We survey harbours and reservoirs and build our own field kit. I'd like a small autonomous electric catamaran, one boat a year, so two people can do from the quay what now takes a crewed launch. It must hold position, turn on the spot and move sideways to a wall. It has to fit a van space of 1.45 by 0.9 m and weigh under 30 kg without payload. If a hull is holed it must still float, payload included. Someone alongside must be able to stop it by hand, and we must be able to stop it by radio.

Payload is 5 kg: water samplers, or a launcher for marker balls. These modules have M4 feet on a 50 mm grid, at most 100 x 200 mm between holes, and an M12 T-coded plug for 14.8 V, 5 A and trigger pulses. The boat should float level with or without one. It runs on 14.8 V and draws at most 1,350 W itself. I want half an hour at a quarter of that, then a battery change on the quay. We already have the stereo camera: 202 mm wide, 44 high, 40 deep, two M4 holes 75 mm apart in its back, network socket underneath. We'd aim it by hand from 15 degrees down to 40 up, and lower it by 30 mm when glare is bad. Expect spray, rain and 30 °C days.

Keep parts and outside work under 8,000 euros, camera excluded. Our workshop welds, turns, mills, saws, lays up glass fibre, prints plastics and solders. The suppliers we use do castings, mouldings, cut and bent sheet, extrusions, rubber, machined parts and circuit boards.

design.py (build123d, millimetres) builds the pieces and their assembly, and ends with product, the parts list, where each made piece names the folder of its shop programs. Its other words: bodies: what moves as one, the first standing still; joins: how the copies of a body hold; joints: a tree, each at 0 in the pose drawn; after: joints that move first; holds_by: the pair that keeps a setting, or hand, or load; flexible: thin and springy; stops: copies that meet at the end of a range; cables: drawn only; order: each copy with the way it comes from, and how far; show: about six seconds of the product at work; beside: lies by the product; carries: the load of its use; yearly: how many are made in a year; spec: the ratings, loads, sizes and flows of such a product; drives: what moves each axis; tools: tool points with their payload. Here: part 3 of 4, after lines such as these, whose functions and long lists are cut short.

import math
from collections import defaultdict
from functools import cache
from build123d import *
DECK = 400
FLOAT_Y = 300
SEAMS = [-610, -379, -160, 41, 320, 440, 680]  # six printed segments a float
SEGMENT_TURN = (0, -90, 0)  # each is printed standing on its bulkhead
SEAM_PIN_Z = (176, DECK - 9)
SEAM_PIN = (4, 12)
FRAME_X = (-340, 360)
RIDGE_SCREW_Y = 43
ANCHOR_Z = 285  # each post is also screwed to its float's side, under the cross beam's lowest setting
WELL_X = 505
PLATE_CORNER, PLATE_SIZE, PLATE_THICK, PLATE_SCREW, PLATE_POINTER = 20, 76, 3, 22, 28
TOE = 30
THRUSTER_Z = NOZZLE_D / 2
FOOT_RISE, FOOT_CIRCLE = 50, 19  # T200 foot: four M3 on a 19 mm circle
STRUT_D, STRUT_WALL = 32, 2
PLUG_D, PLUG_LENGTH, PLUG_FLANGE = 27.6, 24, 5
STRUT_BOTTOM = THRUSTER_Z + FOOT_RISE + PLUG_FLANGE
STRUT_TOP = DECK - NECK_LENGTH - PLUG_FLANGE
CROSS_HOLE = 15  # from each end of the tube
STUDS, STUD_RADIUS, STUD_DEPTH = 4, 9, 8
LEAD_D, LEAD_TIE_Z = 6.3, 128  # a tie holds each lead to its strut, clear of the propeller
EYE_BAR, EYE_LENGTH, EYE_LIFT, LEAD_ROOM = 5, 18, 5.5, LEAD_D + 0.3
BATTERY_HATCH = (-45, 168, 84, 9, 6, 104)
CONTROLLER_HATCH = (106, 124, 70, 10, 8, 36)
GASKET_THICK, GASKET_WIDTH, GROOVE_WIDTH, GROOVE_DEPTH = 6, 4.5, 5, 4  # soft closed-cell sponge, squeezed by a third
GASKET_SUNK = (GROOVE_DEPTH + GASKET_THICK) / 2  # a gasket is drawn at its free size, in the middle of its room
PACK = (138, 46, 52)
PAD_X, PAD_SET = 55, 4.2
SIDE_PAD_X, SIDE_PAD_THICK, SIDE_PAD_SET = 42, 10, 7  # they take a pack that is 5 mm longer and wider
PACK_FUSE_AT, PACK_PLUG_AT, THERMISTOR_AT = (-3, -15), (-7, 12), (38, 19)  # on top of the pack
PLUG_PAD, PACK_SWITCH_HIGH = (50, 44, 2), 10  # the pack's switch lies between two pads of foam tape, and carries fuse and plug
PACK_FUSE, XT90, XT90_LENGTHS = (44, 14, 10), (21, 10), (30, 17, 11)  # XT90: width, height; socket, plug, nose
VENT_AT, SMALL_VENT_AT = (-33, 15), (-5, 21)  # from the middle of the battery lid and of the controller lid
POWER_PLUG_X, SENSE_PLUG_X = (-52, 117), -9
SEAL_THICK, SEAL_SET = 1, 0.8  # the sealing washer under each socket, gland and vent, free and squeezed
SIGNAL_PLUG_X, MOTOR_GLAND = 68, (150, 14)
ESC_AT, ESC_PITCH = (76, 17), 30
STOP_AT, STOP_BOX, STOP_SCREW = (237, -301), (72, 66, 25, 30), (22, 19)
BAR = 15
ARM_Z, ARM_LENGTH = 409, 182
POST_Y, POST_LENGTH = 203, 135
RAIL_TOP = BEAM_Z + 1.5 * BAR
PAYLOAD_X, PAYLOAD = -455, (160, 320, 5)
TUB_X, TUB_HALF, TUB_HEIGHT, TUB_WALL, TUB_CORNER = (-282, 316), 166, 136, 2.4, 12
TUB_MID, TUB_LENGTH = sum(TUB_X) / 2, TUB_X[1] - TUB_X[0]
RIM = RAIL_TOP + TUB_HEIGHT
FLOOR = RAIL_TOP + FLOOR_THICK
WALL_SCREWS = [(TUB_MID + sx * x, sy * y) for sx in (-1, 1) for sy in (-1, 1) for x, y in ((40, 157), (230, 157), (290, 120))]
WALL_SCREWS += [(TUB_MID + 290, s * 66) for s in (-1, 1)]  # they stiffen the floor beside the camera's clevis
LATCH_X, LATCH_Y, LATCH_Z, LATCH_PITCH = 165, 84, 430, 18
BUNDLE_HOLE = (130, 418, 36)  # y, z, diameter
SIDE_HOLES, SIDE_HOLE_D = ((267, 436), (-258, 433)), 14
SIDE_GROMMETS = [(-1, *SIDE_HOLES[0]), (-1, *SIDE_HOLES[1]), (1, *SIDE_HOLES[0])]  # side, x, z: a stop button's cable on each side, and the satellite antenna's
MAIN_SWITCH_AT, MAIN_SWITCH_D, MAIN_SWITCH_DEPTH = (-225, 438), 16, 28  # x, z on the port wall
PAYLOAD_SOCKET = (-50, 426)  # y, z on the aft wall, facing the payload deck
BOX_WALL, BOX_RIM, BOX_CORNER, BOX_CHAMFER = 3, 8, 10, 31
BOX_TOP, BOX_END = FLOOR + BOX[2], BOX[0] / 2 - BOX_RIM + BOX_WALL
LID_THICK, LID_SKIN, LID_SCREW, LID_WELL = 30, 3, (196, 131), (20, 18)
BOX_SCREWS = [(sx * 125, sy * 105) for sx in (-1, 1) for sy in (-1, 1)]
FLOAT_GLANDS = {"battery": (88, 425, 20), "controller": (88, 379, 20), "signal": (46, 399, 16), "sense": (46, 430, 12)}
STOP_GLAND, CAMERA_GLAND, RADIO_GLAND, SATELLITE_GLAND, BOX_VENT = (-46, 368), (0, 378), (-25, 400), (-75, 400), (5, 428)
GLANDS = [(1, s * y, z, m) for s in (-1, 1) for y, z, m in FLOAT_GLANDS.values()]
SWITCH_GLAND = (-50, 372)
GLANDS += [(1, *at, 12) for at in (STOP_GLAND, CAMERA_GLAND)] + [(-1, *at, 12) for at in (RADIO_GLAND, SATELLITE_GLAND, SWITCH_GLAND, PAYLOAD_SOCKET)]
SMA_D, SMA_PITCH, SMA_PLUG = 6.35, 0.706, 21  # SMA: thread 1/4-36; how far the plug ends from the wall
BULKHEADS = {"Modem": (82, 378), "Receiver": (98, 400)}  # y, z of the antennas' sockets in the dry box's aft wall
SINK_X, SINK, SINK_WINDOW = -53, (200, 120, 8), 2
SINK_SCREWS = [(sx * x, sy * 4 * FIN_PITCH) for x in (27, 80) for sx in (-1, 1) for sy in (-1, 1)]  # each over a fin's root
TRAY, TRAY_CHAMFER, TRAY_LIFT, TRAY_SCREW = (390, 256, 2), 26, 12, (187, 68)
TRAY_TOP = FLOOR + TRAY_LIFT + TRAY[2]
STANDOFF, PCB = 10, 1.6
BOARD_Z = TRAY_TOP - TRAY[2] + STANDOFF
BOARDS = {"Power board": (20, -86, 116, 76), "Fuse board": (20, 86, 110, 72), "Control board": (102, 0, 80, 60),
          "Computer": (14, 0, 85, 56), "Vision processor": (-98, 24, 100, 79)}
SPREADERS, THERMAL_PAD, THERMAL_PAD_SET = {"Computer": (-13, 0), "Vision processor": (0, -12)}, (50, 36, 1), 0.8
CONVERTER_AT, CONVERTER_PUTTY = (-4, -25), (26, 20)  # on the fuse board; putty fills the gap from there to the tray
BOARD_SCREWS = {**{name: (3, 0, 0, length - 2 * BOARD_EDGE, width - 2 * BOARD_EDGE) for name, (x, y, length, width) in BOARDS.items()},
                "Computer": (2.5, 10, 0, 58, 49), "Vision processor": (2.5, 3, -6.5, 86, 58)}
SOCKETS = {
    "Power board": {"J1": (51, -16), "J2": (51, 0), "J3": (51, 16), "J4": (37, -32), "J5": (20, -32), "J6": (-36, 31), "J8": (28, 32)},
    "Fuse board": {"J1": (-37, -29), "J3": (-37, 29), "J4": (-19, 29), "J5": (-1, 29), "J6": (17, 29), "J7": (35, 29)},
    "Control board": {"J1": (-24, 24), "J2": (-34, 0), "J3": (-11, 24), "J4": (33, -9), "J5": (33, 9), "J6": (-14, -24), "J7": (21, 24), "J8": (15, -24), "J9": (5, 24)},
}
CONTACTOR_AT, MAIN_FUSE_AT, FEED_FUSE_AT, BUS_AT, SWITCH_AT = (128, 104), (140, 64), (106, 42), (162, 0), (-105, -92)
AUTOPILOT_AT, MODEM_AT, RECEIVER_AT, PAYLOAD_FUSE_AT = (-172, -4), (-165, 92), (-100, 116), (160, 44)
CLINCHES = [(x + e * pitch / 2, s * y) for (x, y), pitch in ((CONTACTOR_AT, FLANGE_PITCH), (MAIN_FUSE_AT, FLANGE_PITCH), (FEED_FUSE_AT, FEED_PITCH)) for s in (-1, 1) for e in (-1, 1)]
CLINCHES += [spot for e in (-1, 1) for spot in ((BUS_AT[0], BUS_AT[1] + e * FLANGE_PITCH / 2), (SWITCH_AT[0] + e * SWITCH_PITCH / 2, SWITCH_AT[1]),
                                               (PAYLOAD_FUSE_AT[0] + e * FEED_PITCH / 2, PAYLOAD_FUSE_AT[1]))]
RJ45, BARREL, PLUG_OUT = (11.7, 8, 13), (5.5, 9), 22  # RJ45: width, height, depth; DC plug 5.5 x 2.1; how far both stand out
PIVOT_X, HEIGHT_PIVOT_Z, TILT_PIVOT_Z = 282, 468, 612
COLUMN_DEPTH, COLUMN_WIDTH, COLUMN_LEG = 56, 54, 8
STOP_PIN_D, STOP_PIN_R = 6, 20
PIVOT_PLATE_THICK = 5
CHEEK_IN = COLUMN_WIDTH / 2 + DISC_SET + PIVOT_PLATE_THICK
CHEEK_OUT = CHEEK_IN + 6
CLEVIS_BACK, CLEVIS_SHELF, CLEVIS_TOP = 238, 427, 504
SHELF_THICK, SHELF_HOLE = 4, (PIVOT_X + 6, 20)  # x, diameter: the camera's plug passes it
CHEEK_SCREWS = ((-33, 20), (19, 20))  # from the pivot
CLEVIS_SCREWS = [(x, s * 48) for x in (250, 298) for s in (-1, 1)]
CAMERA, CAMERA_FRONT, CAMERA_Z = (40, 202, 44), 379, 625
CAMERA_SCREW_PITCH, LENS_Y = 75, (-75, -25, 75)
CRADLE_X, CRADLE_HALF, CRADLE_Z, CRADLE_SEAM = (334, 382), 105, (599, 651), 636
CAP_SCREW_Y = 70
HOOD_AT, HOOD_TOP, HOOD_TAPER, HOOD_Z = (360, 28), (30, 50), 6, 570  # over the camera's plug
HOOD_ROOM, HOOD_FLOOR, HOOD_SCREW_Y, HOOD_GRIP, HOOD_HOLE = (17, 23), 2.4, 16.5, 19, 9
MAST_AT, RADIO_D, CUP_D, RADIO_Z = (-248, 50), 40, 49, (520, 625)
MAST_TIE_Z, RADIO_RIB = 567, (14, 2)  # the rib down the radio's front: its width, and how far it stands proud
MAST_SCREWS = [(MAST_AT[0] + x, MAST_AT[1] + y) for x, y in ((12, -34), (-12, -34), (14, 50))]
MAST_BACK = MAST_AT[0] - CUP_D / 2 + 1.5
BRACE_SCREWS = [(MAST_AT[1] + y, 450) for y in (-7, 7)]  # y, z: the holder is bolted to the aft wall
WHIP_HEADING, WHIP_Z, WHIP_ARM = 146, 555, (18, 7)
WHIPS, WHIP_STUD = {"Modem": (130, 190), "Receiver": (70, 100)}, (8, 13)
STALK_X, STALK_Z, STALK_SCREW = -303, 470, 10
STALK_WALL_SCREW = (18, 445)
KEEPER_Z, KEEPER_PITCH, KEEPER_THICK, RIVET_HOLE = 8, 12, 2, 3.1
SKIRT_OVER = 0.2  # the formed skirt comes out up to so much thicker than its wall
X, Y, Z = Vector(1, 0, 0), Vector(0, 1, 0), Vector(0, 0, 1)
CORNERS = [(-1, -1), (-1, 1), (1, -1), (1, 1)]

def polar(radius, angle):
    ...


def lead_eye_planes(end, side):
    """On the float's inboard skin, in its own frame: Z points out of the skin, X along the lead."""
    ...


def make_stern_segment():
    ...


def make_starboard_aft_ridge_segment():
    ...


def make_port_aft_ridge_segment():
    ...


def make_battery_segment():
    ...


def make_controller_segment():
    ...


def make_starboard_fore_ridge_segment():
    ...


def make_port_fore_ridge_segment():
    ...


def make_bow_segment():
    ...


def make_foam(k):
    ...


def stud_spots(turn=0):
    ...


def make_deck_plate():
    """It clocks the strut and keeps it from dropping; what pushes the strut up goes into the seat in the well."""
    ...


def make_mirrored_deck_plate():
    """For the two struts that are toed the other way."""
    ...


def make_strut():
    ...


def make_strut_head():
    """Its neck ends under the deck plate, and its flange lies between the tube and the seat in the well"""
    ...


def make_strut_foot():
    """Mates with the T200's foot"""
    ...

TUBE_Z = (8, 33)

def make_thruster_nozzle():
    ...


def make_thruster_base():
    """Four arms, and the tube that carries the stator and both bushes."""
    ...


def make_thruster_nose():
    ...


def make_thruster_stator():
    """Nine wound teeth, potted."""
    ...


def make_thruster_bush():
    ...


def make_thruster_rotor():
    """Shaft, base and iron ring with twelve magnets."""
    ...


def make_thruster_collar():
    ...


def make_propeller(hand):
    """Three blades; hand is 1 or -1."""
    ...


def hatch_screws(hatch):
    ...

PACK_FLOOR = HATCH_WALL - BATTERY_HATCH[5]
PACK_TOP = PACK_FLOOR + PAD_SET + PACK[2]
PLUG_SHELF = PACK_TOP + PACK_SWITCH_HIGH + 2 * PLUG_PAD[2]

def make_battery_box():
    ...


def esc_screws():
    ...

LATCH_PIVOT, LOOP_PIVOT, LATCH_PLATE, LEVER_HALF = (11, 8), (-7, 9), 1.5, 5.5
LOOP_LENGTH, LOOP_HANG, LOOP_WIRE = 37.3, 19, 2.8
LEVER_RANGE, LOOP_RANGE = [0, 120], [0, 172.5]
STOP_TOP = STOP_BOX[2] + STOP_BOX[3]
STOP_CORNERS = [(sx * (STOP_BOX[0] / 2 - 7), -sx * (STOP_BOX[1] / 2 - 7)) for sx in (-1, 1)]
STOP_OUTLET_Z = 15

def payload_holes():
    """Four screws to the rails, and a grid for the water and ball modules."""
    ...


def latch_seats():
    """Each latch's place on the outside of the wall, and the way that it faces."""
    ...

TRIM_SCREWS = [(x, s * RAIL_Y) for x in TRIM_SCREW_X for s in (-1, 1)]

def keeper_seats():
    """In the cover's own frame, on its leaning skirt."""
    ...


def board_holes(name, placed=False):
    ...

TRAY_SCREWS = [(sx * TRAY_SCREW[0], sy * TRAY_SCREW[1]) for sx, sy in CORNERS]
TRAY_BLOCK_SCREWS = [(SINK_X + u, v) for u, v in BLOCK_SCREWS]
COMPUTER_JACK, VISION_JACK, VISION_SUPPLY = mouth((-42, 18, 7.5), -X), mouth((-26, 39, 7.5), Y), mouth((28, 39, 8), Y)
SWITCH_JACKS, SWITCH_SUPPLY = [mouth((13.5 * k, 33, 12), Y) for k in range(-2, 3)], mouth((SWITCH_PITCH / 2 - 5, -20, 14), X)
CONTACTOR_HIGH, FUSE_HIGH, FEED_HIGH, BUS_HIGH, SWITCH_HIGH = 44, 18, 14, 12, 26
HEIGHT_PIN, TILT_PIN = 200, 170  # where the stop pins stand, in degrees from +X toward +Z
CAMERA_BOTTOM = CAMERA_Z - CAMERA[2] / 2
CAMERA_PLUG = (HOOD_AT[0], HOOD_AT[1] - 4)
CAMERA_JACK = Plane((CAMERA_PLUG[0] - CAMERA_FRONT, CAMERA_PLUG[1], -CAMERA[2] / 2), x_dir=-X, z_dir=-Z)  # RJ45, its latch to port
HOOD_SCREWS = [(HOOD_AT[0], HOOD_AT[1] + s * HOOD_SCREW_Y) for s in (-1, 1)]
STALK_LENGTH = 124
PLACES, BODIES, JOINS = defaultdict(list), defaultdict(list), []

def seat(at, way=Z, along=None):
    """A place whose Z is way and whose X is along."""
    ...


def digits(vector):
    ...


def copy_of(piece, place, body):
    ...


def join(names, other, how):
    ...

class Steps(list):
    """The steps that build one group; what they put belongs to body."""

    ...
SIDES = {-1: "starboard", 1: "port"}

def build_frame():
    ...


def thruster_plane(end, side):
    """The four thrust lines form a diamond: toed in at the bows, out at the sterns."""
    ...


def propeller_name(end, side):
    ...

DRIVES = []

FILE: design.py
def build_strut(end, side):
    strut, unit, spins = Steps("hull"), thruster_plane(end, side).location, propeller_name(end, side)
    axis = Pos(end * WELL_X, side * FLOAT_Y) * Rot(0, 0, -end * side * TOE)
    fixed = [copy_of(piece, unit, "hull") for piece in ("Thruster stator", "Thruster nozzle", "Thruster base", "Thruster nose")]
    fixed += [copy_of("Thruster bush", unit * place, "hull") for place in (Pos(0, 0, TUBE_Z[1]), Pos(0, 0, TUBE_Z[0]) * Rot(180, 0, 0))]
    moving = [copy_of(piece, unit, spins) for piece in ("Thruster rotor", "Thruster collar", "Right-hand propeller" if end * side > 0 else "Left-hand propeller")]
    strut.step(fixed + moving)
    # 4S supply: 0.02 N m/A x 22 A, and 3,300 rpm
    DRIVES.append({"joint": spins, "by": [fixed[0], moving[0]], "rated": 0.44, "peak": 0.6, "speed": 19800})
    strut.put("Strut foot", axis * Pos(0, 0, STRUT_BOTTOM - PLUG_FLANGE), Z, 20)
    strut.drive("Cap screw M3x10", [axis * Pos(*polar(FOOT_CIRCLE / 2, 90 * k), STRUT_BOTTOM) for k in range(4)], 40)
    tube = strut.put("Strut", axis * Pos(0, 0, STRUT_BOTTOM), Z, 30)[0]
    for piece, way, travel in (("Cap screw M4x40", 1, 45), ("Locknut M4", -1, 12)):
        strut.drive(piece, axis * seat((*polar(way * STRUT_D / 2, 45), STRUT_BOTTOM + CROSS_HOLE), (way, way, 0)), travel)
    head = strut.put("Strut head", axis * Pos(0, 0, DECK) * Rot(180, 0, 0), Z, 30)[0]
    pin = strut.drive("Pin 4x32", axis * seat((0, -STRUT_D / 2, STRUT_TOP - CROSS_HOLE), Y), 35)
    join(pin, head, "press")
    join(pin, tube, "press")
    studs = [axis * Pos(u, v, DECK) for u, v in stud_spots()]
    strut.drive("Stud M3x22", [place * Pos(0, 0, 22 - STUD_DEPTH) for place in studs], 12)
    join(strut.put("Strut tie", axis * Pos(0, 0, LEAD_TIE_Z) * Rot(0, 0, 180), in_place="tied"), tube, "tie")
    return strut, studs


def plug_in(steps, at, lid):
    """A power socket through a lid whose top is at, with its nut and its plug."""
    steps.drive("Power socket seal", seat(at), 5)
    steps.drive("Power socket", seat(at), 20)
    steps.drive("Power socket nut", seat(at - Z * lid, -Z), 12)
    steps.step([copy_of(piece, seat(at), "hull") for piece in ("Plug body", "Plug ring", "Plug cap")], Z, 15)


def hatch_top(hatch):
    return DECK + hatch[3] + hatch[4]


def fit_pack(steps, box, y):
    """The pack carries its strap, fuse, switch and socket, and stands in foam on all sides"""
    x, pack, middle = BATTERY_HATCH[0], Steps("hull"), DECK + PACK_TOP - PACK[2] / 2
    join(steps.put("Pack pad", [Pos(x + e * PAD_X, y, DECK + PACK_FLOOR) for e in (-1, 1)], Z, 120), box, "glue")
    for u, v, way in (*((sx * SIDE_PAD_X, sy * PACK[1] / 2, sy * Y) for sx, sy in CORNERS), *((e * PACK[0] / 2, 0, e * X) for e in (-1, 1))):
        place = seat(Vector(x + u, y + v, middle) + way * SIDE_PAD_SET, -way, Z.cross(way))
        join(steps.put("Side pad", place, path=[digits(way * -3), [0, 0, 110]]), box, "glue")
    cells = pack.put("Battery", Pos(x, y, DECK + PACK_TOP - PACK[2]))[0]
    plug = Pos(x + PACK_PLUG_AT[0], y + PACK_PLUG_AT[1], DECK + PLUG_SHELF + XT90[1] / 2)
    taped = [*pack.put("Pull strap", Pos(x, y, DECK + PACK_TOP - PACK[2]), -Z, 100)]
    taped += pack.put("Pack pad", [Pos(x + e * PAD_X, y, DECK + PACK_TOP) for e in (-1, 1)], Z, 30)
    taped += pack.put("Plug pad", Pos(x, y, DECK + PACK_TOP), Z, 50)
    join(taped, cells, "glue")
    switch = pack.put("Pack switch", Pos(x, y, DECK + PACK_TOP + PLUG_PAD[2]), Z, 50)[0]
    shelf = pack.put("Plug pad", Pos(x, y, DECK + PLUG_SHELF - PLUG_PAD[2]), Z, 40)[0]
    join([taped[-1], shelf], switch, "glue")
    fitted = [*pack.put("Pack fuse", Pos(x + PACK_FUSE_AT[0], y + PACK_FUSE_AT[1], DECK + PLUG_SHELF), Z, 40), *pack.put("Pack plug", plug, Z, 40)]
    join(fitted, shelf, "glue")
    steps.group(f"{cells} with its plug", pack, Z, 120)
    join(steps.put("Lid plug", plug, path=[[-XT90_LENGTHS[2] - 2, 0, 0], [0, 0, 60]]), fitted[-1], "press")


def build_float(side):
    hull, y, word = Steps("hull"), side * FLOAT_Y, SIDES[side].capitalize()
    pieces = ["Stern segment", f"{word} aft ridge segment", "Battery segment", "Controller segment", f"{word} fore ridge segment", "Bow segment"]
    segments = []
    for k, piece in enumerate(pieces):
        filled = Steps("hull")
        segments += filled.put(piece, Pos(0, y) * Rot(*SEGMENT_TURN).inverse())
        # The foam rises freely, 25 mm a pour, and cools between pours; the segment stands in cold water, with waxed plugs in well and pocket.
        join(filled.put(FOAMS[k], Pos(0, y), in_place="poured"), segments[k], "glue")  # it bonds to the shell as it cures
        if k:
            pins = hull.drive("Pin 4x12", [seat((SEAMS[k] - SEAM_PIN[1] / 2, y, z), X) for z in SEAM_PIN_Z], 15)
            join(pins, segments[k - 1], "glue")
            join(segments[k:], segments[k - 1], "glue")
        hull.group(f"{SIDES[side]} segment {k + 1}", filled, X, 30)
    for x, host in zip(FRAME_X, (segments[1], segments[4])):
        hull.inserts(3, seat((x, side * (POST_Y + BAR / 2), ANCHOR_Z), -side * Y), host)
        join(hull.put("Lead tie", [Pos(0, y) * seat(p.origin + p.z_dir * EYE_LIFT, p.x_dir, p.y_dir * -side) for p in lead_eye_planes(1 if x > 0 else -1, side)], in_place="tied"), host, "tie")
    for end, host in ((-1, segments[0]), (1, segments[-1])):
        spots = [Vector(end * WELL_X + sx * PLATE_SCREW, y + sy * PLATE_SCREW, DECK) for sx, sy in CORNERS]
        hull.inserts(4, [seat(spot) for spot in spots], host)
        hull.put("Deck plate" if end * side < 0 else "Mirrored deck plate", Pos(end * WELL_X, y, DECK), Z, 30)
        hull.drive("Screw M4x10", [seat(spot + Z * PLATE_THICK) for spot in spots])
        strut, studs = build_strut(end, side)
        hull.group(f"{propeller_name(end, side)} strut", strut, -Z, 320)
        for piece, under in (("Washer M3", 0), ("Locknut M3", 0.5)):
            hull.drive(piece, [place * Pos(0, 0, PLATE_THICK + under) for place in studs], 15)
    for word, hatch, host in (("Battery", BATTERY_HATCH, segments[2]), ("Controller", CONTROLLER_HATCH, segments[3])):
        x, rim, thick, top = hatch[0], DECK + hatch[3], hatch[4], hatch_top(hatch)
        box = hull.put(f"{word} box", Pos(x, y, DECK), Z, 120)
        join(box, host, "glue")
        hull.inserts(3, [Pos(x + u, y + v, rim) for u, v in hatch_screws(hatch)], box[0])
        hull.put(f"{word} gasket", Pos(x, y, rim - GASKET_SUNK), Z, 10)
        lid = Steps("hull")
        lid.put(f"{word} lid", Pos(x, y, rim))
        plug_in(lid, Vector(POWER_PLUG_X[word != "Battery"], y, top), thick)
        if word == "Battery":
            fit_pack(hull, box[0], y)
            lid.gland(12, Vector(x + VENT_AT[0], y + VENT_AT[1], top), Z, thick, "Vent")
            lid.drive("Sense socket seal", Pos(SENSE_PLUG_X, y, top), 5)
            sense = lid.drive("Sense socket", Pos(SENSE_PLUG_X, y, top), 18)[0]
            lid.drive("Sense socket nut", seat((SENSE_PLUG_X, y, rim), -Z), 10)
            lid.drive("Sense plug", Pos(SENSE_PLUG_X, y, top), 12)
            join(lid.put("Thermistor plug", Pos(SENSE_PLUG_X, y, top - 11), -Z, 8), sense, "press")
        else:
            vent = Vector(x + SMALL_VENT_AT[0], y + SMALL_VENT_AT[1], top)
            lid.drive("Small seal", seat(vent), 5)
            lid.drive("Small vent", seat(vent + Z * SEAL_SET), 10)
            lid.drive("Signal socket seal", Pos(SIGNAL_PLUG_X, y, top), 5)
            lid.drive("Signal socket", Pos(SIGNAL_PLUG_X, y, top), 15)
            lid.drive("Signal plug", Pos(SIGNAL_PLUG_X, y, top), 12)
            for s in (-1, 1):
                lid.gland(12, Vector(MOTOR_GLAND[0], y + s * MOTOR_GLAND[1], top), Z)
            lid.drive("Speed controller", [seat((ESC_AT[0], y + s * ESC_AT[1], rim), -Z, X) for s in (-1, 1)], 15)
            lid.drive("Screw M3x6", [seat((x + u, y + v, rim - 2.5), -Z) for u, v in esc_screws()])
        hull.group(f"{SIDES[side]} {word.lower()} lid", lid, Z, 60)
        piece, under = ("Cap screw M3x8", 3) if word == "Battery" else ("Screw M3x12", 0)
        hull.drive(piece, [Pos(x + u, y + v, top - under) for u, v in hatch_screws(hatch)])
    return hull


FOAMS = ["Stern foam", "Aft ridge foam", "Battery bay foam", "Controller bay foam", "Fore ridge foam", "Bow foam"]


def stop_spot(side):
    """At the same place on either float."""
    return Vector(STOP_AT[0], STOP_AT[1] + (1 + side) * FLOAT_Y, DECK)


def fit_stop_station(steps, side):
    """The port one is turned round, so that both outlets face the tub."""
    at, cover = stop_spot(side), Steps("hull")
    place = Pos(at) * Rot(0, 0, 90 * (1 + side))
    steps.put("Stop base", place, Z, 30)
    steps.drive("Tapping screw 2.9x13", [Pos(at + (s * STOP_SCREW[0], s * STOP_SCREW[1], 3)) for s in (-1, 1)], 40)
    steps.gland(12, at + (0, -side * STOP_BOX[1] / 2, STOP_OUTLET_Z), -side * Y, 3)
    cover.put("Stop cover", place)
    cover.step([copy_of(piece, Pos(at + Z * STOP_TOP), body) for piece, body in (("Stop switch", "hull"), ("Stop mushroom", f"{SIDES[side]} stop button"))], Z, 45)
    cover.drive("Stop switch nut", seat(at + Z * (STOP_TOP - 3), -Z), 40)
    steps.group(f"{SIDES[side]} stop cover", cover, Z, 30)
    steps.drive("Cap screw M3x12", [Pos(at + (u, v, STOP_BOX[2] + 6)) for u, v in STOP_CORNERS], 40)


def on_tray(at):
    return Pos(*at, TRAY_TOP)


def on_board(name):
    return Pos(*BOARDS[name][:2], BOARD_Z)


# each plug's piece, the unit that it goes into, and its place
PLUGS = {
    **{f"port {k + 1}": ("Network plug", "Ethernet switch-1", on_tray(SWITCH_AT) * plane.location) for k, plane in enumerate(SWITCH_JACKS)},
    "computer": ("Network plug", "Computer-1", on_board("Computer") * COMPUTER_JACK.location),
    "vision": ("Network plug", "Vision processor-1", on_board("Vision processor") * VISION_JACK.location),
    "vision supply": ("Supply plug", "Vision processor-1", on_board("Vision processor") * VISION_SUPPLY.location),
    "switch supply": ("Supply plug", "Ethernet switch-1", on_tray(SWITCH_AT) * SWITCH_SUPPLY.location),
}


def fit_board(steps, name):
    steps.put(name, on_board(name), Z, 20)
    steps.drive(f"Screw M{BOARD_SCREWS[name][0]}x6", [Pos(x, y, BOARD_Z + PCB) for x, y in board_holes(name, True)])


def under_board(name, at):
    return on_tray((BOARDS[name][0] + at[0], BOARDS[name][1] + at[1]))

def build_tray():
    tray = Steps("tub")
    sheet = tray.put("Tray", Pos(0, 0, TRAY_TOP - TRAY[2]))[0]
    join(tray.drive("Clinch nut M3", [seat((x, y, TRAY_TOP - TRAY[2]), -Z) for x, y in CLINCHES], 8), sheet, "press")
    for name in BOARDS:
        join(tray.put(f"Standoff M{BOARD_SCREWS[name][0]}x10", [Pos(x, y, TRAY_TOP - TRAY[2]) for x, y in board_holes(name, True)], -Z, 15), sheet, "press")
    join(tray.put("Converter putty", under_board("Fuse board", CONVERTER_AT), Z, 10), sheet, "glue")
    for name in BOARDS:
        if name not in SPREADERS:
            fit_board(tray, name)
    for piece, (x, y) in (("Contactor", CONTACTOR_AT), ("Main fuse", MAIN_FUSE_AT), ("Feed fuse", FEED_FUSE_AT)):
        tray.put(piece, [on_tray((x, s * y)) for s in SIDES], Z, 20)
    tray.put("Payload fuse", on_tray(PAYLOAD_FUSE_AT), Z, 20)
    tray.put("Bus bar", on_tray(BUS_AT) * Rot(0, 0, 90), Z, 20)
    tray.put("Ethernet switch", on_tray(SWITCH_AT), Z, 20)
    tray.drive("Screw M3x8", [Pos(x, y, TRAY_TOP + 3) for x, y in CLINCHES])
    for piece, at in (("Autopilot", AUTOPILOT_AT), ("Telemetry modem", MODEM_AT), ("Remote receiver", RECEIVER_AT)):
        join(tray.put(piece, on_tray(at), Z, 30), sheet, "glue")
    return tray


def build_dry_box():
    box, sink = Steps("tub"), Steps("tub")
    base = box.put("Dry box", Pos(0, 0, FLOOR))[0]
    for end, y, z, thread in GLANDS:
        box.gland(thread, Vector(end * BOX_END, y, z), end * X, BOX_WALL)
    sink.put("Heat sink", Pos(SINK_X, 0, FLOOR))
    sink.put("Sink gasket", Pos(SINK_X, 0, FLOOR - GASKET_SUNK), Z, 10)
    box.group("heat sink", sink, -Z, 20)
    box.drive("Screw M3x8", [Pos(SINK_X + u, v, FLOOR + BOX_WALL) for u, v in SINK_SCREWS])
    box.put("Heat block", Pos(SINK_X, 0, FLOOR), Z, 130)
    box.group("tray", build_tray(), Z, 130)
    box.drive("Screw M3x6", [on_tray(at) for at in TRAY_SCREWS])
    box.drive("Screw M3x20", [on_tray(at) for at in TRAY_BLOCK_SCREWS])
    for name, at in SPREADERS.items():  # the processors cover the heat block's screws
        join(box.put("Thermal pad", under_board(name, at), Z, 10), "Tray-1", "glue")
        fit_board(box, name)
    box.gland(12, Vector(-BOX_END, *BOX_VENT), -X, BOX_WALL, "Vent")
    for y, z in BULKHEADS.values():
        for piece in ("Small seal", "Antenna bulkhead"):
            box.drive(piece, seat((-BOX_END, y, z), -X), 15)
        box.drive("Bulkhead nut", seat((BOX_WALL - BOX_END, y, z), X), 12)
    for piece, unit, place in PLUGS.values():
        join(box.drive(piece, place, RJ45[2] + 2 if piece == "Network plug" else BARREL[1] + 1), unit, "snap" if piece == "Network plug" else "press")
    join(box.put("Box gasket", Pos(0, 0, BOX_TOP - GROOVE_DEPTH), Z, 10), base, "glue")
    box.put("Clear lid", Pos(0, 0, BOX_TOP), Z, 30)
    box.drive("Lid screw", [Pos(sx * LID_SCREW[0], sy * LID_SCREW[1], BOX_TOP + LID_THICK - LID_WELL[1]) for sx, sy in CORNERS], 40)
    return box


def build_column():
    head, column = Steps("camera"), Steps("column")
    cradle = head.put("Camera cradle", Pos())[0]
    camera = head.step([copy_of(piece, Pos(CAMERA_FRONT, 0, CAMERA_Z), "camera") for piece in ("Camera", "Camera glass")], X, 50)[0]
    head.drive("Screw M4x10", [seat((CRADLE_X[0], s * CAMERA_SCREW_PITCH / 2, CAMERA_Z), -X) for s in SIDES])
    join(head.drive("Network plug", Pos(CAMERA_FRONT, 0, CAMERA_Z) * CAMERA_JACK.location, RJ45[2] + 6), camera, "snap")
    hood = Steps("camera")
    shell = hood.put("Plug hood", Pos())[0]
    join(hood.drive("Hood grommet", seat((*CAMERA_PLUG, HOOD_Z), -Z), 10), shell, "snap")
    hood.put("Hood gasket", Pos(0, 0, CAMERA_BOTTOM - (SEAL_THICK + SEAL_SET) / 2), Z, 10)
    head.group("plug hood", hood, -Z, 30)
    head.drive("Screw M3x25", [seat((x, y, CAMERA_BOTTOM - HOOD_GRIP), -Z) for x, y in HOOD_SCREWS], 45)
    head.put("Camera cap", Pos(), Z, 20)
    head.drive("Tapping screw 2.9x13", [Pos(CRADLE_X[0], s * CAP_SCREW_Y, CRADLE_SEAM + 4) for s in SIDES], 30)
    half, top, foot = COLUMN_WIDTH / 2, Vector(PIVOT_X, 0, TILT_PIVOT_Z), Vector(PIVOT_X, 0, HEIGHT_PIVOT_Z)
    column.put("Column", Pos(foot))
    column.put("Friction disc", [seat(top + Y * (s * (half - COLUMN_LEG)), -s * Y) for s in SIDES], Z, 50)
    column.group("camera head", head, Z, 60)
    for s in SIDES:
        column.drive("Washer M5", seat(top + Y * (s * half), s * Y), 10)
    column.drive("Cap screw M5x65", seat(top - Y * (half + 1), -Y), 70)
    column.drive("Locknut M5", seat(top + Y * (half + 1), Y), 15)
    u, v = polar(STOP_PIN_R, TILT_PIN)
    join(column.drive("Pin 6x50", seat(top + (u, 3.5 - half, v), Y), 60, "camera"), cradle, "glue")
    for s in SIDES:
        pivot, outer = Steps("tub"), foot + Y * (s * CHEEK_IN)
        plate = pivot.put("Pivot plate", seat(outer + Y * (PIVOT_PLATE_THICK * (s < 0)), -Y, X))[0]
        u, v = polar(STOP_PIN_R, HEIGHT_PIN)
        for piece, spot in (("Clinch stud M5x25", outer), ("Pin 6x10", outer + (u, 0, v))):
            join(pivot.put(piece, seat(spot, -s * Y), s * Y, 30), plate, "press")
        pivot.drive("Friction disc", seat(outer - Y * (s * PIVOT_PLATE_THICK), -s * Y), 25)
        column.group(f"{SIDES[s]} pivot", pivot, s * Y, 25)
        inner = foot + Y * (s * (half - COLUMN_LEG))
        for piece, under in (("Washer M5", 0), ("Locknut M5", 1)):
            column.put(piece, seat(inner - Y * (s * under), -s * Y), body="tub", path=[digits(Y * (-s * 12)), [0, 0, -45]])
    return column


LATCH_JOINTS = []


def fit_latch(steps, k, place):
    lever, loop, hinge = f"latch {k}", f"loop {k}", Plane(place)
    parts = (("Latch base", Pos(), "tub"), ("Latch lever", Pos(), lever), ("Latch grip", Pos(), lever), ("Latch loop", Pos(0, *LOOP_PIVOT) * Rot(-LOOP_HANG, 0, 0), loop))
    steps.step([copy_of(piece, place * at, body) for piece, at, body in parts], hinge.z_dir, 15)
    steps.drive("Tapping screw 2.9x9.5", [place * Pos(s * LATCH_PITCH / 2, -2, LATCH_PLATE) for s in (-1, 1)], 30)
    for name, on, pivot, swing in ((lever, "tub", LATCH_PIVOT, LEVER_RANGE), (loop, lever, LOOP_PIVOT, LOOP_RANGE)):
        LATCH_JOINTS.append({"name": name, "type": "hinge", "on": on, "moves": name, "at": digits(hinge.from_local_coords((0, *pivot))), "axis": digits(-hinge.x_dir),
                             "range": swing, "holds_by": "hand"})


def whip_foot(name):
    return Vector(*MAST_AT, WHIP_Z) + Vector(polar(WHIPS[name][0], WHIP_HEADING))


MAIN_SWITCH = seat((MAIN_SWITCH_AT[0], TUB_HALF, MAIN_SWITCH_AT[1]), Y, Z)


def fit_switch_and_socket(steps):
    steps.drive("Gland seal M16", MAIN_SWITCH, 5)
    steps.step([copy_of("Main switch", MAIN_SWITCH, "tub"), copy_of("Main switch knob", MAIN_SWITCH, "main switch")], Y, 35)
    steps.drive("Main switch nut", MAIN_SWITCH * seat((0, 0, -TUB_WALL), -Z), 30)
    at = Vector(TUB_X[0], *PAYLOAD_SOCKET)
    steps.drive("Signal socket seal", seat(at, -X), 5)
    steps.drive("Payload socket", seat(at, -X), 15)
    steps.drive("Gland nut M12", seat(at + X * TUB_WALL, X), 12)
    steps.drive("Payload cap", seat(at, -X), 12)


def build_tub():
    tub, quarters = Steps("tub"), {}
    for end, side in ((1, -1), (1, 1), (-1, -1), (-1, 1)):
        piece = f"{SIDES[side].capitalize()} {'fore' if end > 0 else 'aft'} quarter"
        quarter = tub.put(piece, Pos(), Z, 150)
        for other in ((-end, side), (end, -side)):
            if other in quarters:
                join(quarter, quarters[other], "glue")
        quarters[end, side] = quarter[0]
        tub.inserts(3, [seat((x, y, FLOOR), -Z) for x, y in WALL_SCREWS if (x - TUB_MID) * end > 0 and y * side > 0], quarter[0])
    for k, (at, way) in enumerate(latch_seats(), 1):
        fit_latch(tub, k, seat(at, way, Z.cross(way)))
    for s in SIDES:
        join(tub.drive("Large grommet", seat((TUB_X[1], s * BUNDLE_HOLE[0], BUNDLE_HOLE[1]), X), 10), quarters[1, s], "snap")
    for s, x, z in SIDE_GROMMETS:
        join(tub.drive("Small grommet", seat((x, s * TUB_HALF, z), s * Y), 10), quarters[1 if x > 0 else -1, s], "snap")
    fit_switch_and_socket(tub)
    foot, bolts = Pos(STALK_X, 0, STALK_Z), [Vector(TUB_X[0], s * STALK_WALL_SCREW[0], STALK_WALL_SCREW[1]) for s in SIDES]
    tub.put("Stalk foot", foot, -X, 20)
    tub.drive("Screw M3x12", [seat(spot - X * 4, -X) for spot in bolts], 40)
    tub.drive("Locknut M3", [seat(spot + X * TUB_WALL, X) for spot in bolts], 10)
    tub.put("Stalk", foot, Z, 10)
    tub.drive("Tapping screw 2.9x9.5", [foot * Pos(sx * STALK_SCREW, sy * STALK_SCREW, 2.5) for sx, sy in CORNERS], 15)
    tub.drive("Satellite antenna", foot * Pos(0, 0, STALK_LENGTH), 12)
    tub.put("Tub floor", Pos(0, 0, RAIL_TOP), -Z, 20)
    from_below = lambda spots: tub.drive("Screw M3x10", [seat((x, y, RAIL_TOP), -Z) for x, y in spots])
    from_below(WALL_SCREWS)
    for piece, place, screws in (("Clevis", Pos(), CLEVIS_SCREWS), ("Mast holder", Pos(*MAST_AT, FLOOR), MAST_SCREWS)):
        fitting = Steps("tub")
        host = fitting.put(piece, place)[0]
        fitting.inserts(3, [seat((x, y, FLOOR), -Z) for x, y in screws], host)
        if piece == "Clevis":
            join(fitting.drive("Split grommet", Pos(SHELF_HOLE[0], 0, CLEVIS_SHELF), 85), host, "snap")
        else:
            radio = Steps("tub")
            radio.put("Mast radio", Pos(*MAST_AT, RADIO_Z[0]))
            radio.gland(16, Vector(*MAST_AT, RADIO_Z[0]), -Z)
            fitting.group("radio", radio, Z, 95)
            for name in WHIPS:
                fitting.drive(f"{name} antenna", Pos(whip_foot(name)), 15)
                fitting.drive("Antenna nut", seat(whip_foot(name) - Z * WHIP_ARM[1], -Z), 10)
        tub.group(piece.lower(), fitting, Z, 150)
        from_below(screws)
    tub.drive("Screw M3x20", [seat((TUB_X[0], y, z), -X) for y, z in BRACE_SCREWS])
    tub.drive("Locknut M3", [seat((MAST_BACK + 3.5, y, z), X) for y, z in BRACE_SCREWS], 50)
    tub.group("dry box", build_dry_box(), Z, 330)
    from_below(BOX_SCREWS)
    tub.put("Coax plug", [seat((-BOX_END, y, z), -X) for y, z in BULKHEADS.values()], path=[[-7, 0, 0], [0, 28, 0], [0, 0, 200]])
    tub.group("column", build_column(), Z, 80)
    for s in SIDES:
        spots = [Vector(PIVOT_X + u, s * CHEEK_OUT, HEIGHT_PIVOT_Z + v) for u, v in CHEEK_SCREWS]
        tub.drive("Washer M4", [seat(spot, s * Y) for spot in spots], 10)
        tub.drive("Screw M4x12", [seat(spot + Y * (s * 0.8), s * Y) for spot in spots])
    join(tub.put("Mast tie", Pos(*MAST_AT, MAST_TIE_Z) * Rot(0, 0, 180), in_place="tied"), host, "tie")  # it lies in the radio's groove, and draws the slit cup shut
    ferrule, rod = tub.step([copy_of(piece, Pos(*MAST_AT, RADIO_Z[1]), "tub") for piece in ("Antenna plug", "Antenna")], Z, 20)
    join([rod], ferrule, "crimp")  # the antenna is sold so
    return tub


COVER_LEAN = 20
COVER_PLACE = Pos(-315, 478.7, 259.3) * Rot(COVER_LEAN, 0, 0) * seat((0, 0, 0), -Y, -Z)


def build_cover():
    cover = Steps("hull")
    shell = cover.put("Spray cover", COVER_PLACE)[0]
    for at, way in keeper_seats():
        place = COVER_PLACE * seat(at + way * SKIRT_OVER, way, Z.cross(way))
        keeper = cover.drive("Keeper", place, 10)[0]
        rivets = cover.drive("Rivet 3x4.2", [place * Pos(s * KEEPER_PITCH / 2, 0, KEEPER_THICK) for s in (-1, 1)], 10)
        for piece in (keeper, shell):
            join(rivets, piece, "stake")
    return cover


def build_boat():
    boat = build_frame()
    boat.body = "hull"
    for side in SIDES:
        boat.group(f"{SIDES[side]} float", build_float(side), side * Y, 200)
        outer = POST_Y - BAR / 2 + ARM_LENGTH + 6
        boat.drive("Cap screw M3x16", [seat((x, side * outer, ARM_Z), side * Y) for x in FRAME_X])
        boat.drive("Screw M3x8", [Pos(x, side * FLOAT_Y + e * RIDGE_SCREW_Y, ARM_Z + BAR / 2 + 4) for x in FRAME_X for e in (-1, 1)])
        boat.drive("Screw M3x20", [seat((x, side * (POST_Y - BAR / 2), ANCHOR_Z), -side * Y) for x in FRAME_X])
    for side in SIDES:
        fit_stop_station(boat, side)
    boat.put("Payload deck", Pos(PAYLOAD_X, 0, RAIL_TOP), Z, 30, "payload deck")
    boat.group("tub", build_tub(), Z, 200)
    for body, spots in (("payload deck", [(PAYLOAD_X + u, v) for u, v in payload_holes()[0]]), ("tub", TRIM_SCREWS)):
        boat.drive("Washer M3", [Pos(x, y, FLOOR) for x, y in spots], 10, body)
        boat.drive("Cap screw M3x10", [Pos(x, y, FLOOR + 0.5) for x, y in spots], 15, body)
    return boat


# ================================================================ cables
PALE, DARK, RED, BLUE = "light grey rubber", "black rubber", "red plastic", "blue plastic"
CORE_D, WIRE_D, POLE = 3.6, 5.5, 3  # a core of 4 mm2; a single lead of 10 AWG; the four poles of a power socket stand so far off both its middle lines
COAX_D = 2.8


def cable(d, finish, *stations):
    """stations: (body, point) or (body, point, direction); a cable runs smoothly through them."""
    points = [Vector(station[1]) for station in stations]
    through = []
    for k, station in enumerate(stations):
        ways = [(b - a).normalized() for a, b in zip(points[max(k - 1, 0):k + 1], points[max(k, 1):k + 2])]
        way = Vector(station[2]) if len(station) > 2 else sum(ways, Vector())
        through.append([station[0], [round(v, 1) for v in points[k]], [round(v, 3) for v in way.normalized()]])
    return {"d": d, "finish": finish, "through": through}


def twin(finish, *stations, apart=Z):
    """Two cores of a thick cable that run side by side to one cable lug."""
    cores, last = {-1: [], 1: []}, None
    for body, at, way in cable(CORE_D, finish, *stations)["through"]:
        way = Vector(way)
        if last:
            apart -= (last + way) * (apart.dot(way) / (1 + last.dot(way)))
        for e, core in cores.items():
            core.append((body, Vector(at) + apart * (e * (CORE_D / 2 + 0.1)), way))
        last = way
    return [cable(CORE_D, finish, *core) for core in cores.values()]


def on(body, *points):
    return [(body, p) for p in points]


def jumper(d, finish, a, b, high, body="tub", way=Z):
    """A lead that arches from one terminal to another."""
    a, b = Vector(a), Vector(b)
    middle = Vector((a.X + b.X) / 2, (a.Y + b.Y) / 2, high)
    return cable(d, finish, (body, a, way), (body, middle, Vector(b.X - a.X, b.Y - a.Y, 0)), (body, b, -way))


def socket(board, name):
    x, y = SOCKETS[board][name]
    return Vector(BOARDS[board][0] + x, BOARDS[board][1] + y, BOARD_Z + PCB + 10)


def through_gland(end, y, z):
    return [("tub", (end * x, y, z), -end * X) for x in (BOX_END + 29, BOX_END - 9)]


def to_plug(name, reach=18):
    """Down into the aisle, and along the plug's axis into its boot."""
    plug = Plane(PLUGS[name][2])
    return [("tub", plug.from_local_coords((0, reach, PLUG_OUT + reach)), -Z), *(("tub", plug.from_local_coords((0, 0, out)), -plug.z_dir) for out in (PLUG_OUT, PLUG_OUT - 8))]


def backward(stations):
    return [(body, at, -way) for body, at, way in stations[::-1]]


def arch(d, finish, first, last, high):
    """Between two runs of stations, over the top at the height high."""
    a, b = Vector(first[-1][1]), Vector(last[0][1])
    return cable(d, finish, *first, ("tub", ((a.X + b.X) / 2, (a.Y + b.Y) / 2, high), Vector(b.X - a.X, b.Y - a.Y, 0)), *last)


# the middle of each bundle, from its first tie to its grommet
BUNDLES = {-1: [(358, -349, 471), (392, -319, 450), (407, -279, 440), (403, -228, 434), (388, -178, 428), (356, -141, 421)],
           1: [(335, 345, 484), (374, 325, 452), (394, 278, 438), (392, 222, 434), (380, 174, 428), (354, 140, 421)]}
BUNDLE_D = 23.5


def bundle_frames(side):
    points = [Vector(p) for p in BUNDLES[side]] + [Vector(TUB_X[1] + u, side * BUNDLE_HOLE[0], BUNDLE_HOLE[1]) for u in (4, -6)]
    ways = [Vector(1, -0.3 * side, -0.5)] + [c - a for a, c in zip(points, points[2:-1])] + [-X, -X]
    return [(p, w.normalized()) for p, w in zip(points, ways)]


def in_bundle(side, out, up):
    stations = []
    for k, (p, way) in enumerate(bundle_frames(side)):
        u = way.cross(Z).normalized()
        stations.append(("hull" if k < 4 else "tub", p + u * (-side * out) + u.cross(way) * up, way))
    return stations


# The starboard battery cable and its sense cable are tied together twice: their room in the tie; each tie's place and the way through it
PAIR, PAIR_TIES = (11.4, 4.8), [(Vector(5, -324, 566), Vector(0.92, -0.36, 0.14)), (Vector(158, -364, 534), Vector(0.95, -0.11, -0.28))]


def in_pair(k, thin=False, past=0):
    at, way = PAIR_TIES[k]
    return "hull", at + way * past + Z.cross(way).normalized() * (thin * sum(PAIR) / 2), way


def hatch_cables(s):
    """The lid's leads lie in a loop above the pack: it lifts 130 mm and is laid aside before they are unplugged"""
    y, top = s * FLOAT_Y, hatch_top(BATTERY_HATCH)
    at = lambda u, v, up, *way: ("hull", Vector(BATTERY_HATCH[0] + u, y + v, DECK + PLUG_SHELF + up), *way)
    (fuse_u, fuse_v), (plug_u, plug_v), low = PACK_FUSE_AT, PACK_PLUG_AT, XT90[1] / 2
    fuse, socket_end, plug_end, pouch = PACK_FUSE[0] / 2, plug_u + XT90_LENGTHS[0], plug_u - XT90_LENGTHS[1], PACK_TOP - PLUG_SHELF
    switch, middle, sense = PLUG_PAD[0] / 2, pouch / 2, lambda v: ("hull", (SENSE_PLUG_X, y + v, top - 18), (0.2, 0, 1))
    cables = [
        cable(WIRE_D, RED, at(39, fuse_v - 2, pouch, Z), at(fuse_u + fuse, fuse_v, low, -X)),
        cable(WIRE_D, RED, at(fuse_u - fuse, fuse_v, low, -X), at(-39, -3, -1, (0, 1, -0.5)), at(-switch, 9, middle, X)),
        cable(WIRE_D, RED, at(switch, -6, middle, X), at(41, 5.5, -1, (0, 1, 0.5)), at(socket_end, plug_v + 5, low, -X)),
        cable(WIRE_D, DARK, at(34, plug_v - 5, pouch, Z), at(socket_end, plug_v - 5, low, -X)),
    ]
    for e, start in ((1, [at(*THERMISTOR_AT, pouch, Z), at(41, 23, 4, Z)]), (-1, [at(switch, 19, middle, X), at(34, 25, 4, Z)])):  # thermistor, and the switch's pair
        cables.append(cable(2, PALE, *start, at(24, 19 + e, 29, -X), at(-24, 18 + e, 30, -X), at(-42 - e, 0, 30, -Y), at(-24, -18 - e, 30, X), at(16, -18 - e, 27, X),
                            at(31 + e, -8 - e, 22, (0.5, 0.8, 0.1)), sense(e * 1.1)))
    for k, (finish, pole_u, pole_v) in enumerate(((DARK, -1, -1), (DARK, 1, -1), (RED, -1, 1), (RED, 1, 1))):  # two cores on each of the lid plug's pins
        v, up = plug_v + pole_v * 5 + (k % 2 - 0.5) * 3.8, 12.2 + 3.8 * k
        cables.append(cable(CORE_D, finish, at(plug_end, v, low, -X), at(-36 - 2.3 * k, (v - 19) / 2, (low + up) / 2 + 3, (0, -1, 0.3)), at(plug_end, -19, up, X), at(27, -19, up, X),
                            at(43, -4, up, Y), at(27, 11, up, -X), at(12, 7 + pole_v * 2, up, (-1, -0.2, 0.05)), ("hull", (POWER_PLUG_X[0] + pole_u * POLE, y + pole_v * POLE, top - 14), Z)))
    return cables


def side_cables(s):
    y, battery_top, lid_top, rim = s * FLOAT_Y, hatch_top(BATTERY_HATCH), hatch_top(CONTROLLER_HATCH), DECK + CONTROLLER_HATCH[3]
    rise = lambda x, *heights, at=y: [("hull", (x, at, z), Z) for z in heights]
    hull = lambda *points: on("hull", *points)
    arcs = {-1: ([*hull((-40, -306, 540)), in_pair(0), *hull((85, -350, 555)), in_pair(1, past=8), *hull((262, -370, 503))], hull((140, -306, 519), (199, -325, 518), (272, -343, 495)),
                 hull((86, -304, 508), (129, -317, 521), (206, -346, 507), (280, -358, 484)),
                 [*hull((-16, -303, 535)), in_pair(0, True), *hull((87, -342, 556)), in_pair(1, True, 8), *hull((262, -362, 512))]),
            1: (hull((-25, 303, 535), (80, 314, 555), (200, 327, 548), (284, 346, 518)), hull((145, 303, 522), (208, 315, 534), (272, 333, 519)),
                hull((92, 304, 517), (165, 322, 530), (270, 343, 510)), hull((10, 303, 505), (90, 318, 540), (200, 338, 553), (284, 346, 530)))}[s]
    studs = lambda at, high, *xs: [Vector(at[0] + x, s * at[1], TRAY_TOP + high + 9) for x in xs]
    fuse, small_fuse, contactor = studs(MAIN_FUSE_AT, FUSE_HIGH, 15, -15), studs(FEED_FUSE_AT, FEED_HIGH, -9, 9), studs(CONTACTOR_AT, CONTACTOR_HIGH, -11, 11)
    bus = [Vector(BUS_AT[0], s * v, TRAY_TOP + BUS_HIGH + 9) for v in (6, 18)]
    feed, coil, signal = (socket(board, names[s > 0]) for board, names in (("Power board", ("J1", "J2")), ("Power board", ("J4", "J5")), ("Control board", ("J4", "J5"))))
    gland = {name: through_gland(1, s * v, z) for name, (v, z, thread) in FLOAT_GLANDS.items()}
    core = lambda name, v: ("tub", Vector(gland[name][1][1]) + Y * (s * v), -X)
    cables = [
        cable(11, PALE, *rise(POWER_PLUG_X[0], battery_top + 30, battery_top + 72), *arcs[0], *in_bundle(s, 5.6, 3), *gland["battery"]),
        cable(11, PALE, *rise(POWER_PLUG_X[1], lid_top + 30, lid_top + 72), *arcs[1], *in_bundle(s, -5.6, 3), ("tub", (290, s * 131, 416), (-0.8, -0.45 * s, -0.4)), *gland["controller"]),
        cable(7, "#b9b4d8 rubber", *rise(SIGNAL_PLUG_X, lid_top + 24, lid_top + 58), *arcs[2], *in_bundle(s, 0, -4.6), *gland["signal"],
              ("tub", (160, s * 31, 409), (-1, -0.8 * s, 0)), ("tub", signal, -Z)),
        cable(4.5, "grey rubber", *rise(SENSE_PLUG_X, battery_top + 24, battery_top + 46), *arcs[3], *in_bundle(s, 0, 9), ("tub", (288, s * 116, 435)), *gland["sense"],
              *on("tub", (150, s * 32 - 4, 432), (121 + s * 3, s * 10 - 14, 410)), ("tub", socket("Control board", "J8") + X * (s * 2.5), -Z)),
        *twin(RED, core("battery", 1.9), ("tub", (166, s * 77, 415)), ("tub", fuse[0], -Z)),
        *twin(DARK, core("battery", -1.9), ("tub", (180, s * 64, 421), -s * Y), ("tub", (174, s * 24, 408)), ("tub", bus[0], -Z)),
        jumper(WIRE_D, RED, fuse[1], contactor[0], 426),
        *twin(RED, core("controller", 1.9), ("tub", (177, s * 98, 402), Z), ("tub", (158, s * 103, 425), -X), ("tub", contactor[1], -Z)),
        *twin(DARK, core("controller", -1.9), ("tub", (180, s * 66, 386), -s * Y), ("tub", (172, s * 38, 394), (-0.4, -s, 0)), ("tub", bus[1], -Z)),
        jumper(3, RED, fuse[1], small_fuse[0], 398),
        jumper(3, RED, small_fuse[1], feed - Y * 2.5, HIGH["feed", s]), jumper(3, DARK, bus[0], feed + Y * 2.5, HIGH["return", s]),
        cable(3, RED, ("tub", coil, Z), *on("tub", *COIL_WAY[s]), ("tub", (CONTACTOR_AT[0] - 21, s * CONTACTOR_AT[1], TRAY_TOP + 38), X)),
    ]
    for end in (1, -1):  # each thruster's lead, and the leads of its speed controller
        at, esc = y - end * s * MOTOR_GLAND[1], y - end * s * ESC_AT[1]
        above = {(1, -1): [(170, -287, 492), (215, -290, 526), (268, -288, 547), (314, -278, 550), (336, -262, 515), (349, -238, 455), (378, -208, 425)],
                 (1, 1): [(174, 284, 470), (206, 256, 484), (248, 249, 484), (302, 276, 473), (358, 302, 456), (371, 268, 440), (352, 228, 435), (339, 204, 418), (328, 202, 365)],
                 (-1, -1): [(158, -300, 484), (150, -270, 522), (108, -245, 531), (37, -222, 506), (-50, -205, 460)],
                 (-1, 1): [(156, 298, 472), (140, 262, 490), (95, 230, 478), (25, 208, 452), (-90, 204, 420)]}[end, s]
        eyes = [("hull", p.from_local_coords((u, s * (EYE_BAR + LEAD_ROOM) / 2, EYE_LIFT)) + Y * y, p.x_dir) for p in lead_eye_planes(end, s) for u in (-3, 3)]
        unit = thruster_plane(end, s)
        tied = unit.from_local_coords((LEAD_TIE_Z - THRUSTER_Z, 0, STRUT_D / 2 + LEAD_ROOM / 2))
        toward = Vector(tied.X - eyes[-1][1].X, tied.Y - eyes[-1][1].Y).normalized()
        below = [("hull", (500, s * 275, 151), (1, 0.2 * s, -0.3))] if end > 0 else [("hull", (-405, s * 256, 150)), ("hull", tied - toward * 22 + Z * 21, toward)]
        cables.append(cable(LEAD_D, DARK, ("hull", (ESC_AT[0] + 7, esc, rim - 7), (1, 0, -1.5)), ("hull", (122, esc, rim - 26)), *rise(MOTOR_GLAND[0], rim - 2, lid_top + 24, at=at),
                            *hull(*above), *eyes, *below, ("hull", tied, -Z),
                            ("hull", unit.from_local_coords((36, 0, 51.5)), -Z), ("hull", unit.from_local_coords((14, 0, 51.5)), -Z)))
        cables += [jumper(CORE_D, finish, (POWER_PLUG_X[1] + e * POLE, y - end * s * POLE, lid_top - 14), (ESC_AT[0] - 3 * e, esc - end * s * e * 2, rim - 7), rim - 26 - 5 * e, "hull", -Z)
                   for e, finish in ((1, RED), (-1, DARK))]
        cables.append(jumper(1.5, PALE, (SIGNAL_PLUG_X, y, lid_top - 10), (ESC_AT[0] - 8, esc, rim - 7), rim - 15, "hull", -Z))
    return cables + hatch_cables(s)


# how high the leads to the power board arch, and the way of each contactor's coil lead
HIGH = {("feed", -1): 396, ("feed", 1): 446, ("return", -1): 446, ("return", 1): 440}
COIL_WAY = {-1: [(76, -111, 392)], 1: [(52, -85, 422), (66, 0, 430), (78, 80, 408)]}


def antenna_cables():
    """From each radio to its bulkhead, and from the plug outside up the back of the mast's holder into its whip."""
    ends = {"Modem": Vector(MODEM_AT[0] - 8, MODEM_AT[1] - 12, TRAY_TOP + 11), "Receiver": Vector(RECEIVER_AT[0] - 18, RECEIVER_AT[1], TRAY_TOP + 5)}
    cables = []
    for k, (name, (y, z)) in enumerate(BULKHEADS.items()):
        stud, rim = whip_foot(name) - Z * WHIP_STUD[1], Vector(-271 + 3 * k, 90 - 6 * k, RIM + 8)
        cables.append(cable(COAX_D, DARK, ("tub", ends[name], -X if k else Z), ("tub", (12 - BOX_END, y, z), -X)))
        cables.append(cable(COAX_D, DARK, ("tub", (-BOX_END - SMA_PLUG, y, z), -X), ("tub", (-238, y + 14 - 2 * k, z), Y), ("tub", (-252, 120 + 2 * k, z + 3), -X),
                            ("tub", (-272 + 5 * k, 106 - 2 * k, 427 + 3 * k)), ("tub", rim, Z), ("tub", (stud + rim) / 2 - Z * 4), ("tub", stud, Z)))
    return cables


def switch_cables():
    """The main switch's lead, whose pairs go on to the sense cables; and the payload socket's lead."""
    fork, inside = Vector(120, -14, 470), Vector(9 - BOX_END, *PAYLOAD_SOCKET)
    fuse = [Vector(PAYLOAD_FUSE_AT[0] + x, PAYLOAD_FUSE_AT[1], TRAY_TOP + FEED_HIGH + 9) for x in (-9, 9)]
    return [
        cable(5, DARK, ("tub", MAIN_SWITCH.position - Y * MAIN_SWITCH_DEPTH, -Y), *on("tub", (-217, 100, 428), (-215, 55, 405), (-222, 15, 382), (-252, -28, 372)), *through_gland(-1, *SWITCH_GLAND),
              *on("tub", (-165, -52, 374), (-135, -58, 402), (-100, -58, 452), (-20, -44, 470)), ("tub", fork, X)),
        *(cable(2.2, PALE, ("tub", fork + Y * (s * 1.2), X), ("tub", (165, s * 30 - 4, 456)), ("tub", (BOX_END - 9, s * FLOAT_GLANDS["sense"][0], FLOAT_GLANDS["sense"][1] + 3.4), X)) for s in SIDES),
        cable(6, DARK, ("tub", (TUB_X[0] + 10, *PAYLOAD_SOCKET), X), *through_gland(-1, *PAYLOAD_SOCKET)),
        cable(2.5, RED, ("tub", inside + (0, 1.3, 1), X), *on("tub", (-130, -30, 456), (-20, 22, 468), (110, 44, 458), (158, 47, 418)), ("tub", fuse[1], -Z)),
        cable(2.5, DARK, ("tub", inside + (0, -1.3, 1), X), *on("tub", (-130, -34, 456), (-20, 12, 468), (110, 14, 459), (157, 15, 420)), ("tub", (BUS_AT[0], 18, TRAY_TOP + BUS_HIGH + 9), -Z)),
        cable(2, PALE, ("tub", inside - Z * 1.5, X), ("tub", (-166, -38, 405)), ("tub", (AUTOPILOT_AT[0] + 16, AUTOPILOT_AT[1] - 22, TRAY_TOP + 14), -Z)),
        cable(3, RED, ("tub", (CONTACTOR_AT[0] + 11, CONTACTOR_AT[1], TRAY_TOP + CONTACTOR_HIGH + 9), Z), ("tub", (138, 82, 428), -Y), ("tub", (144, 52, 404)), ("tub", fuse[0], -Z)),
    ]

def from_stop(s):
    """From a stop button into the tub, with a loop for the tub's trim."""
    (x, z), inboard = SIDE_HOLES[0], Y * -s
    outlet = stop_spot(s) + inboard * (STOP_BOX[1] / 2) + Z * STOP_OUTLET_Z
    run = lambda body, *points: on(body, *((u, s * v, w) for u, v, w in points))
    return [("hull", outlet - inboard * 22, inboard), ("hull", outlet + inboard * 23, inboard),
            *run("hull", (240, 224, 424), (243, 215, 448), (225, 215, 467), (185, 216, 464), (145, 220, 447), (138, 224, 419), (172, 218, 408)),
            *run("tub", (222, 208, 408), (254, 198, 424)), ("tub", (x, s * 174, z), inboard), ("tub", (x, s * 158, z), inboard)]


def tub_cables():
    top = lambda at, dx, dy, high: Vector(at[0] + dx, at[1] + dy, TRAY_TOP + high)
    pilot = lambda dx, dy: top(AUTOPILOT_AT, dx, dy, 14)
    power, fuses, control = (lambda name, board=board: socket(board, name) for board in ("Power board", "Fuse board", "Control board"))
    up = lambda at: [("tub", at, Z)]
    (aft_x, aft_z), splice, splice_way = SIDE_HOLES[1], Vector(276, -132, 444), (0.3, 0.95, 0.1)
    return [
        # both stop buttons' cables meet the lead to the dry box in sealed crimps, which are not drawn; the port one crosses behind the clevis
        cable(5, DARK, *from_stop(-1), ("tub", splice, splice_way)),
        cable(5, DARK, *from_stop(1), *on("tub", (262, 126, 448), (240, 72, 459), (224, 30, 459), (224, -30, 459), (240, -68, 459), (268, -98, 455)), ("tub", splice + Z * 5.2, (0.1, -1, -0.1))),
        cable(5, DARK, ("tub", splice, splice_way), *on("tub", (290, -85, 438), (294, -56, 405), (276, -48, 373)), *through_gland(1, *STOP_GLAND), *on("tub", (150, -50, 380), (104, -66, 410)), ("tub", power("J3"), -Z)),
        cable(5, PALE, *(("camera", (*CAMERA_PLUG, z), -Z) for z in (CAMERA_BOTTOM - PLUG_OUT + 8, HOOD_Z - 4)), ("camera", (379, 15, 540)),
              ("column", (391, 14, 504)), *on("tub", (394, 8, 452), (384, 0, 412), (360, -8, 394), (338, -10, 412), (326, -7, 438)), ("tub", (304, -2, 448), -X), *(("tub", (SHELF_HOLE[0], 0, z), -Z) for z in (432, 418)),
              *on("tub", (289, -11, 394), (294, -18, 368), (297, 2, 351), (284, 19, 360), (264, 8, 376)), *through_gland(1, *CAMERA_GLAND),  # a loop of slack in the clevis's foot
              ("tub", (177, 0, 404), (-0.3, 0, 1)), *on("tub", (150, 0, 450), (90, 0, 462), (-30, -10, 448)), *to_plug("port 4", 22)),
        cable(5, PALE, ("tub", (*MAST_AT, RADIO_Z[0] + 12), -Z), ("tub", (*MAST_AT, 445), -Z), ("tub", (MAST_AT[0], 28, 412), -Y), ("tub", (-258, -6, 402)), *through_gland(-1, *RADIO_GLAND),
              ("tub", (-145, -19, 411), X), *to_plug("port 2", 22)),
        cable(5, DARK, ("tub", (STALK_X - 6, -36, STALK_Z + STALK_LENGTH + 6), -Y), *on("tub", (-314, -55, 570), (-310, -52, 516), (-305, -58, 467), (-303, -120, 436), (-296, -180, 433), (-274, -196, 433)),
              ("tub", (aft_x, -174, aft_z), Y), ("tub", (aft_x, -158, aft_z), Y), ("tub", (-264, -105, 410)), *through_gland(-1, *SATELLITE_GLAND), ("tub", (-172, -58, 395)), ("tub", pilot(6, -34), -Z)),
        arch(4, BLUE, backward(to_plug("computer")), to_plug("port 5"), 402),
        arch(4, BLUE, backward(to_plug("vision")), to_plug("port 3"), 400),
        arch(4, BLUE, up(pilot(2, -8)), to_plug("port 1"), 396),
        jumper(3.5, RED, power("J6"), fuses("J1"), 410),
        arch(3, RED, up(fuses("J3")), to_plug("vision supply", 14), 425), arch(3, RED, up(fuses("J4")), to_plug("switch supply", 11), 428),
        jumper(3, RED, fuses("J5"), on_board("Computer").position + (10, 24, 10), 404), jumper(3, RED, fuses("J6"), pilot(-12, 32), 440), jumper(3, RED, fuses("J7"), control("J1"), 402),
        jumper(3, PALE, pilot(-12, 6), control("J2"), 422), jumper(2.5, PALE, pilot(-12, 18), control("J9"), 434), jumper(2.5, PALE, top(RECEIVER_AT, 0, -10, 9), control("J3"), 416),
        jumper(3, PALE, control("J6"), power("J8"), 392), jumper(2.5, PALE, top(MODEM_AT, 6, -16, 11), pilot(10, 34), 382),
    ]


ORDER = build_boat()
for side in SIDES:
    ORDER.put("Bundle tie", seat(*bundle_frames(side)[0]) * Rot(0, 0, 180 * (side > 0)), in_place="tied")
    (at, way), tail = bundle_frames(side)[3], Vector(-0.4, 0, 1) if side < 0 else Vector(1, 0, -0.3)
    ORDER.put("Tailed tie", seat(at, way, tail - way * tail.dot(way)), in_place="tied")
ORDER.put("Pair tie", [seat(at, way, way.cross(Z)) for at, way in PAIR_TIES], in_place="tied")
COVER_STEPS = build_cover()
ORDER.group("spray cover", COVER_STEPS, Y, 50)


def copies(piece, shape):
    return [place * shape for place in PLACES[piece]]


if __name__ == "__main__":
    assembly = Compound(children=[
        *copies("Stern segment", make_stern_segment()),  # Stern segment
        *copies("Starboard aft ridge segment", make_starboard_aft_ridge_segment()),  # Starboard aft ridge segment
        *copies("Port aft ridge segment", make_port_aft_ridge_segment()),  # Port aft ridge segment
        *copies("Battery segment", make_battery_segment()),  # Battery segment
        *copies("Controller segment", make_controller_segment()),  # Controller segment
        *copies("Starboard fore ridge segment", make_starboard_fore_ridge_segment()),  # Starboard fore ridge segment
        *copies("Port fore ridge segment", make_port_fore_ridge_segment()),  # Port fore ridge segment
        *copies("Bow segment", make_bow_segment()),  # Bow segment
        *copies("Stern foam", make_foam(0)),  # Stern foam
        *copies("Aft ridge foam", make_foam(1)),  # Aft ridge foam
        *copies("Battery bay foam", make_foam(2)),  # Battery bay foam
        *copies("Controller bay foam", make_foam(3)),  # Controller bay foam
        *copies("Fore ridge foam", make_foam(4)),  # Fore ridge foam
        *copies("Bow foam", make_foam(5)),  # Bow foam
        *copies("Deck plate", make_deck_plate()),  # Deck plate
        *copies("Mirrored deck plate", make_mirrored_deck_plate()),  # Mirrored deck plate
        *copies("Strut", make_strut()),  # Strut
        *copies("Strut head", make_strut_head()),  # Strut head
        *copies("Strut foot", make_strut_foot()),  # Strut foot
        *copies("Thruster nozzle", make_thruster_nozzle()),  # Thruster nozzle
        *copies("Thruster base", make_thruster_base()),  # Thruster base
        *copies("Thruster nose", make_thruster_nose()),  # Thruster nose
        *copies("Thruster stator", make_thruster_stator()),  # Thruster stator
        *copies("Thruster bush", make_thruster_bush()),  # Thruster bush
        *copies("Thruster rotor", make_thruster_rotor()),  # Thruster rotor
        *copies("Thruster collar", make_thruster_collar()),  # Thruster collar
        *copies("Right-hand propeller", make_propeller(1)),  # Right-hand propeller
        *copies("Left-hand propeller", make_propeller(-1)),  # Left-hand propeller
        *copies("Battery box", make_battery_box()),  # Battery box
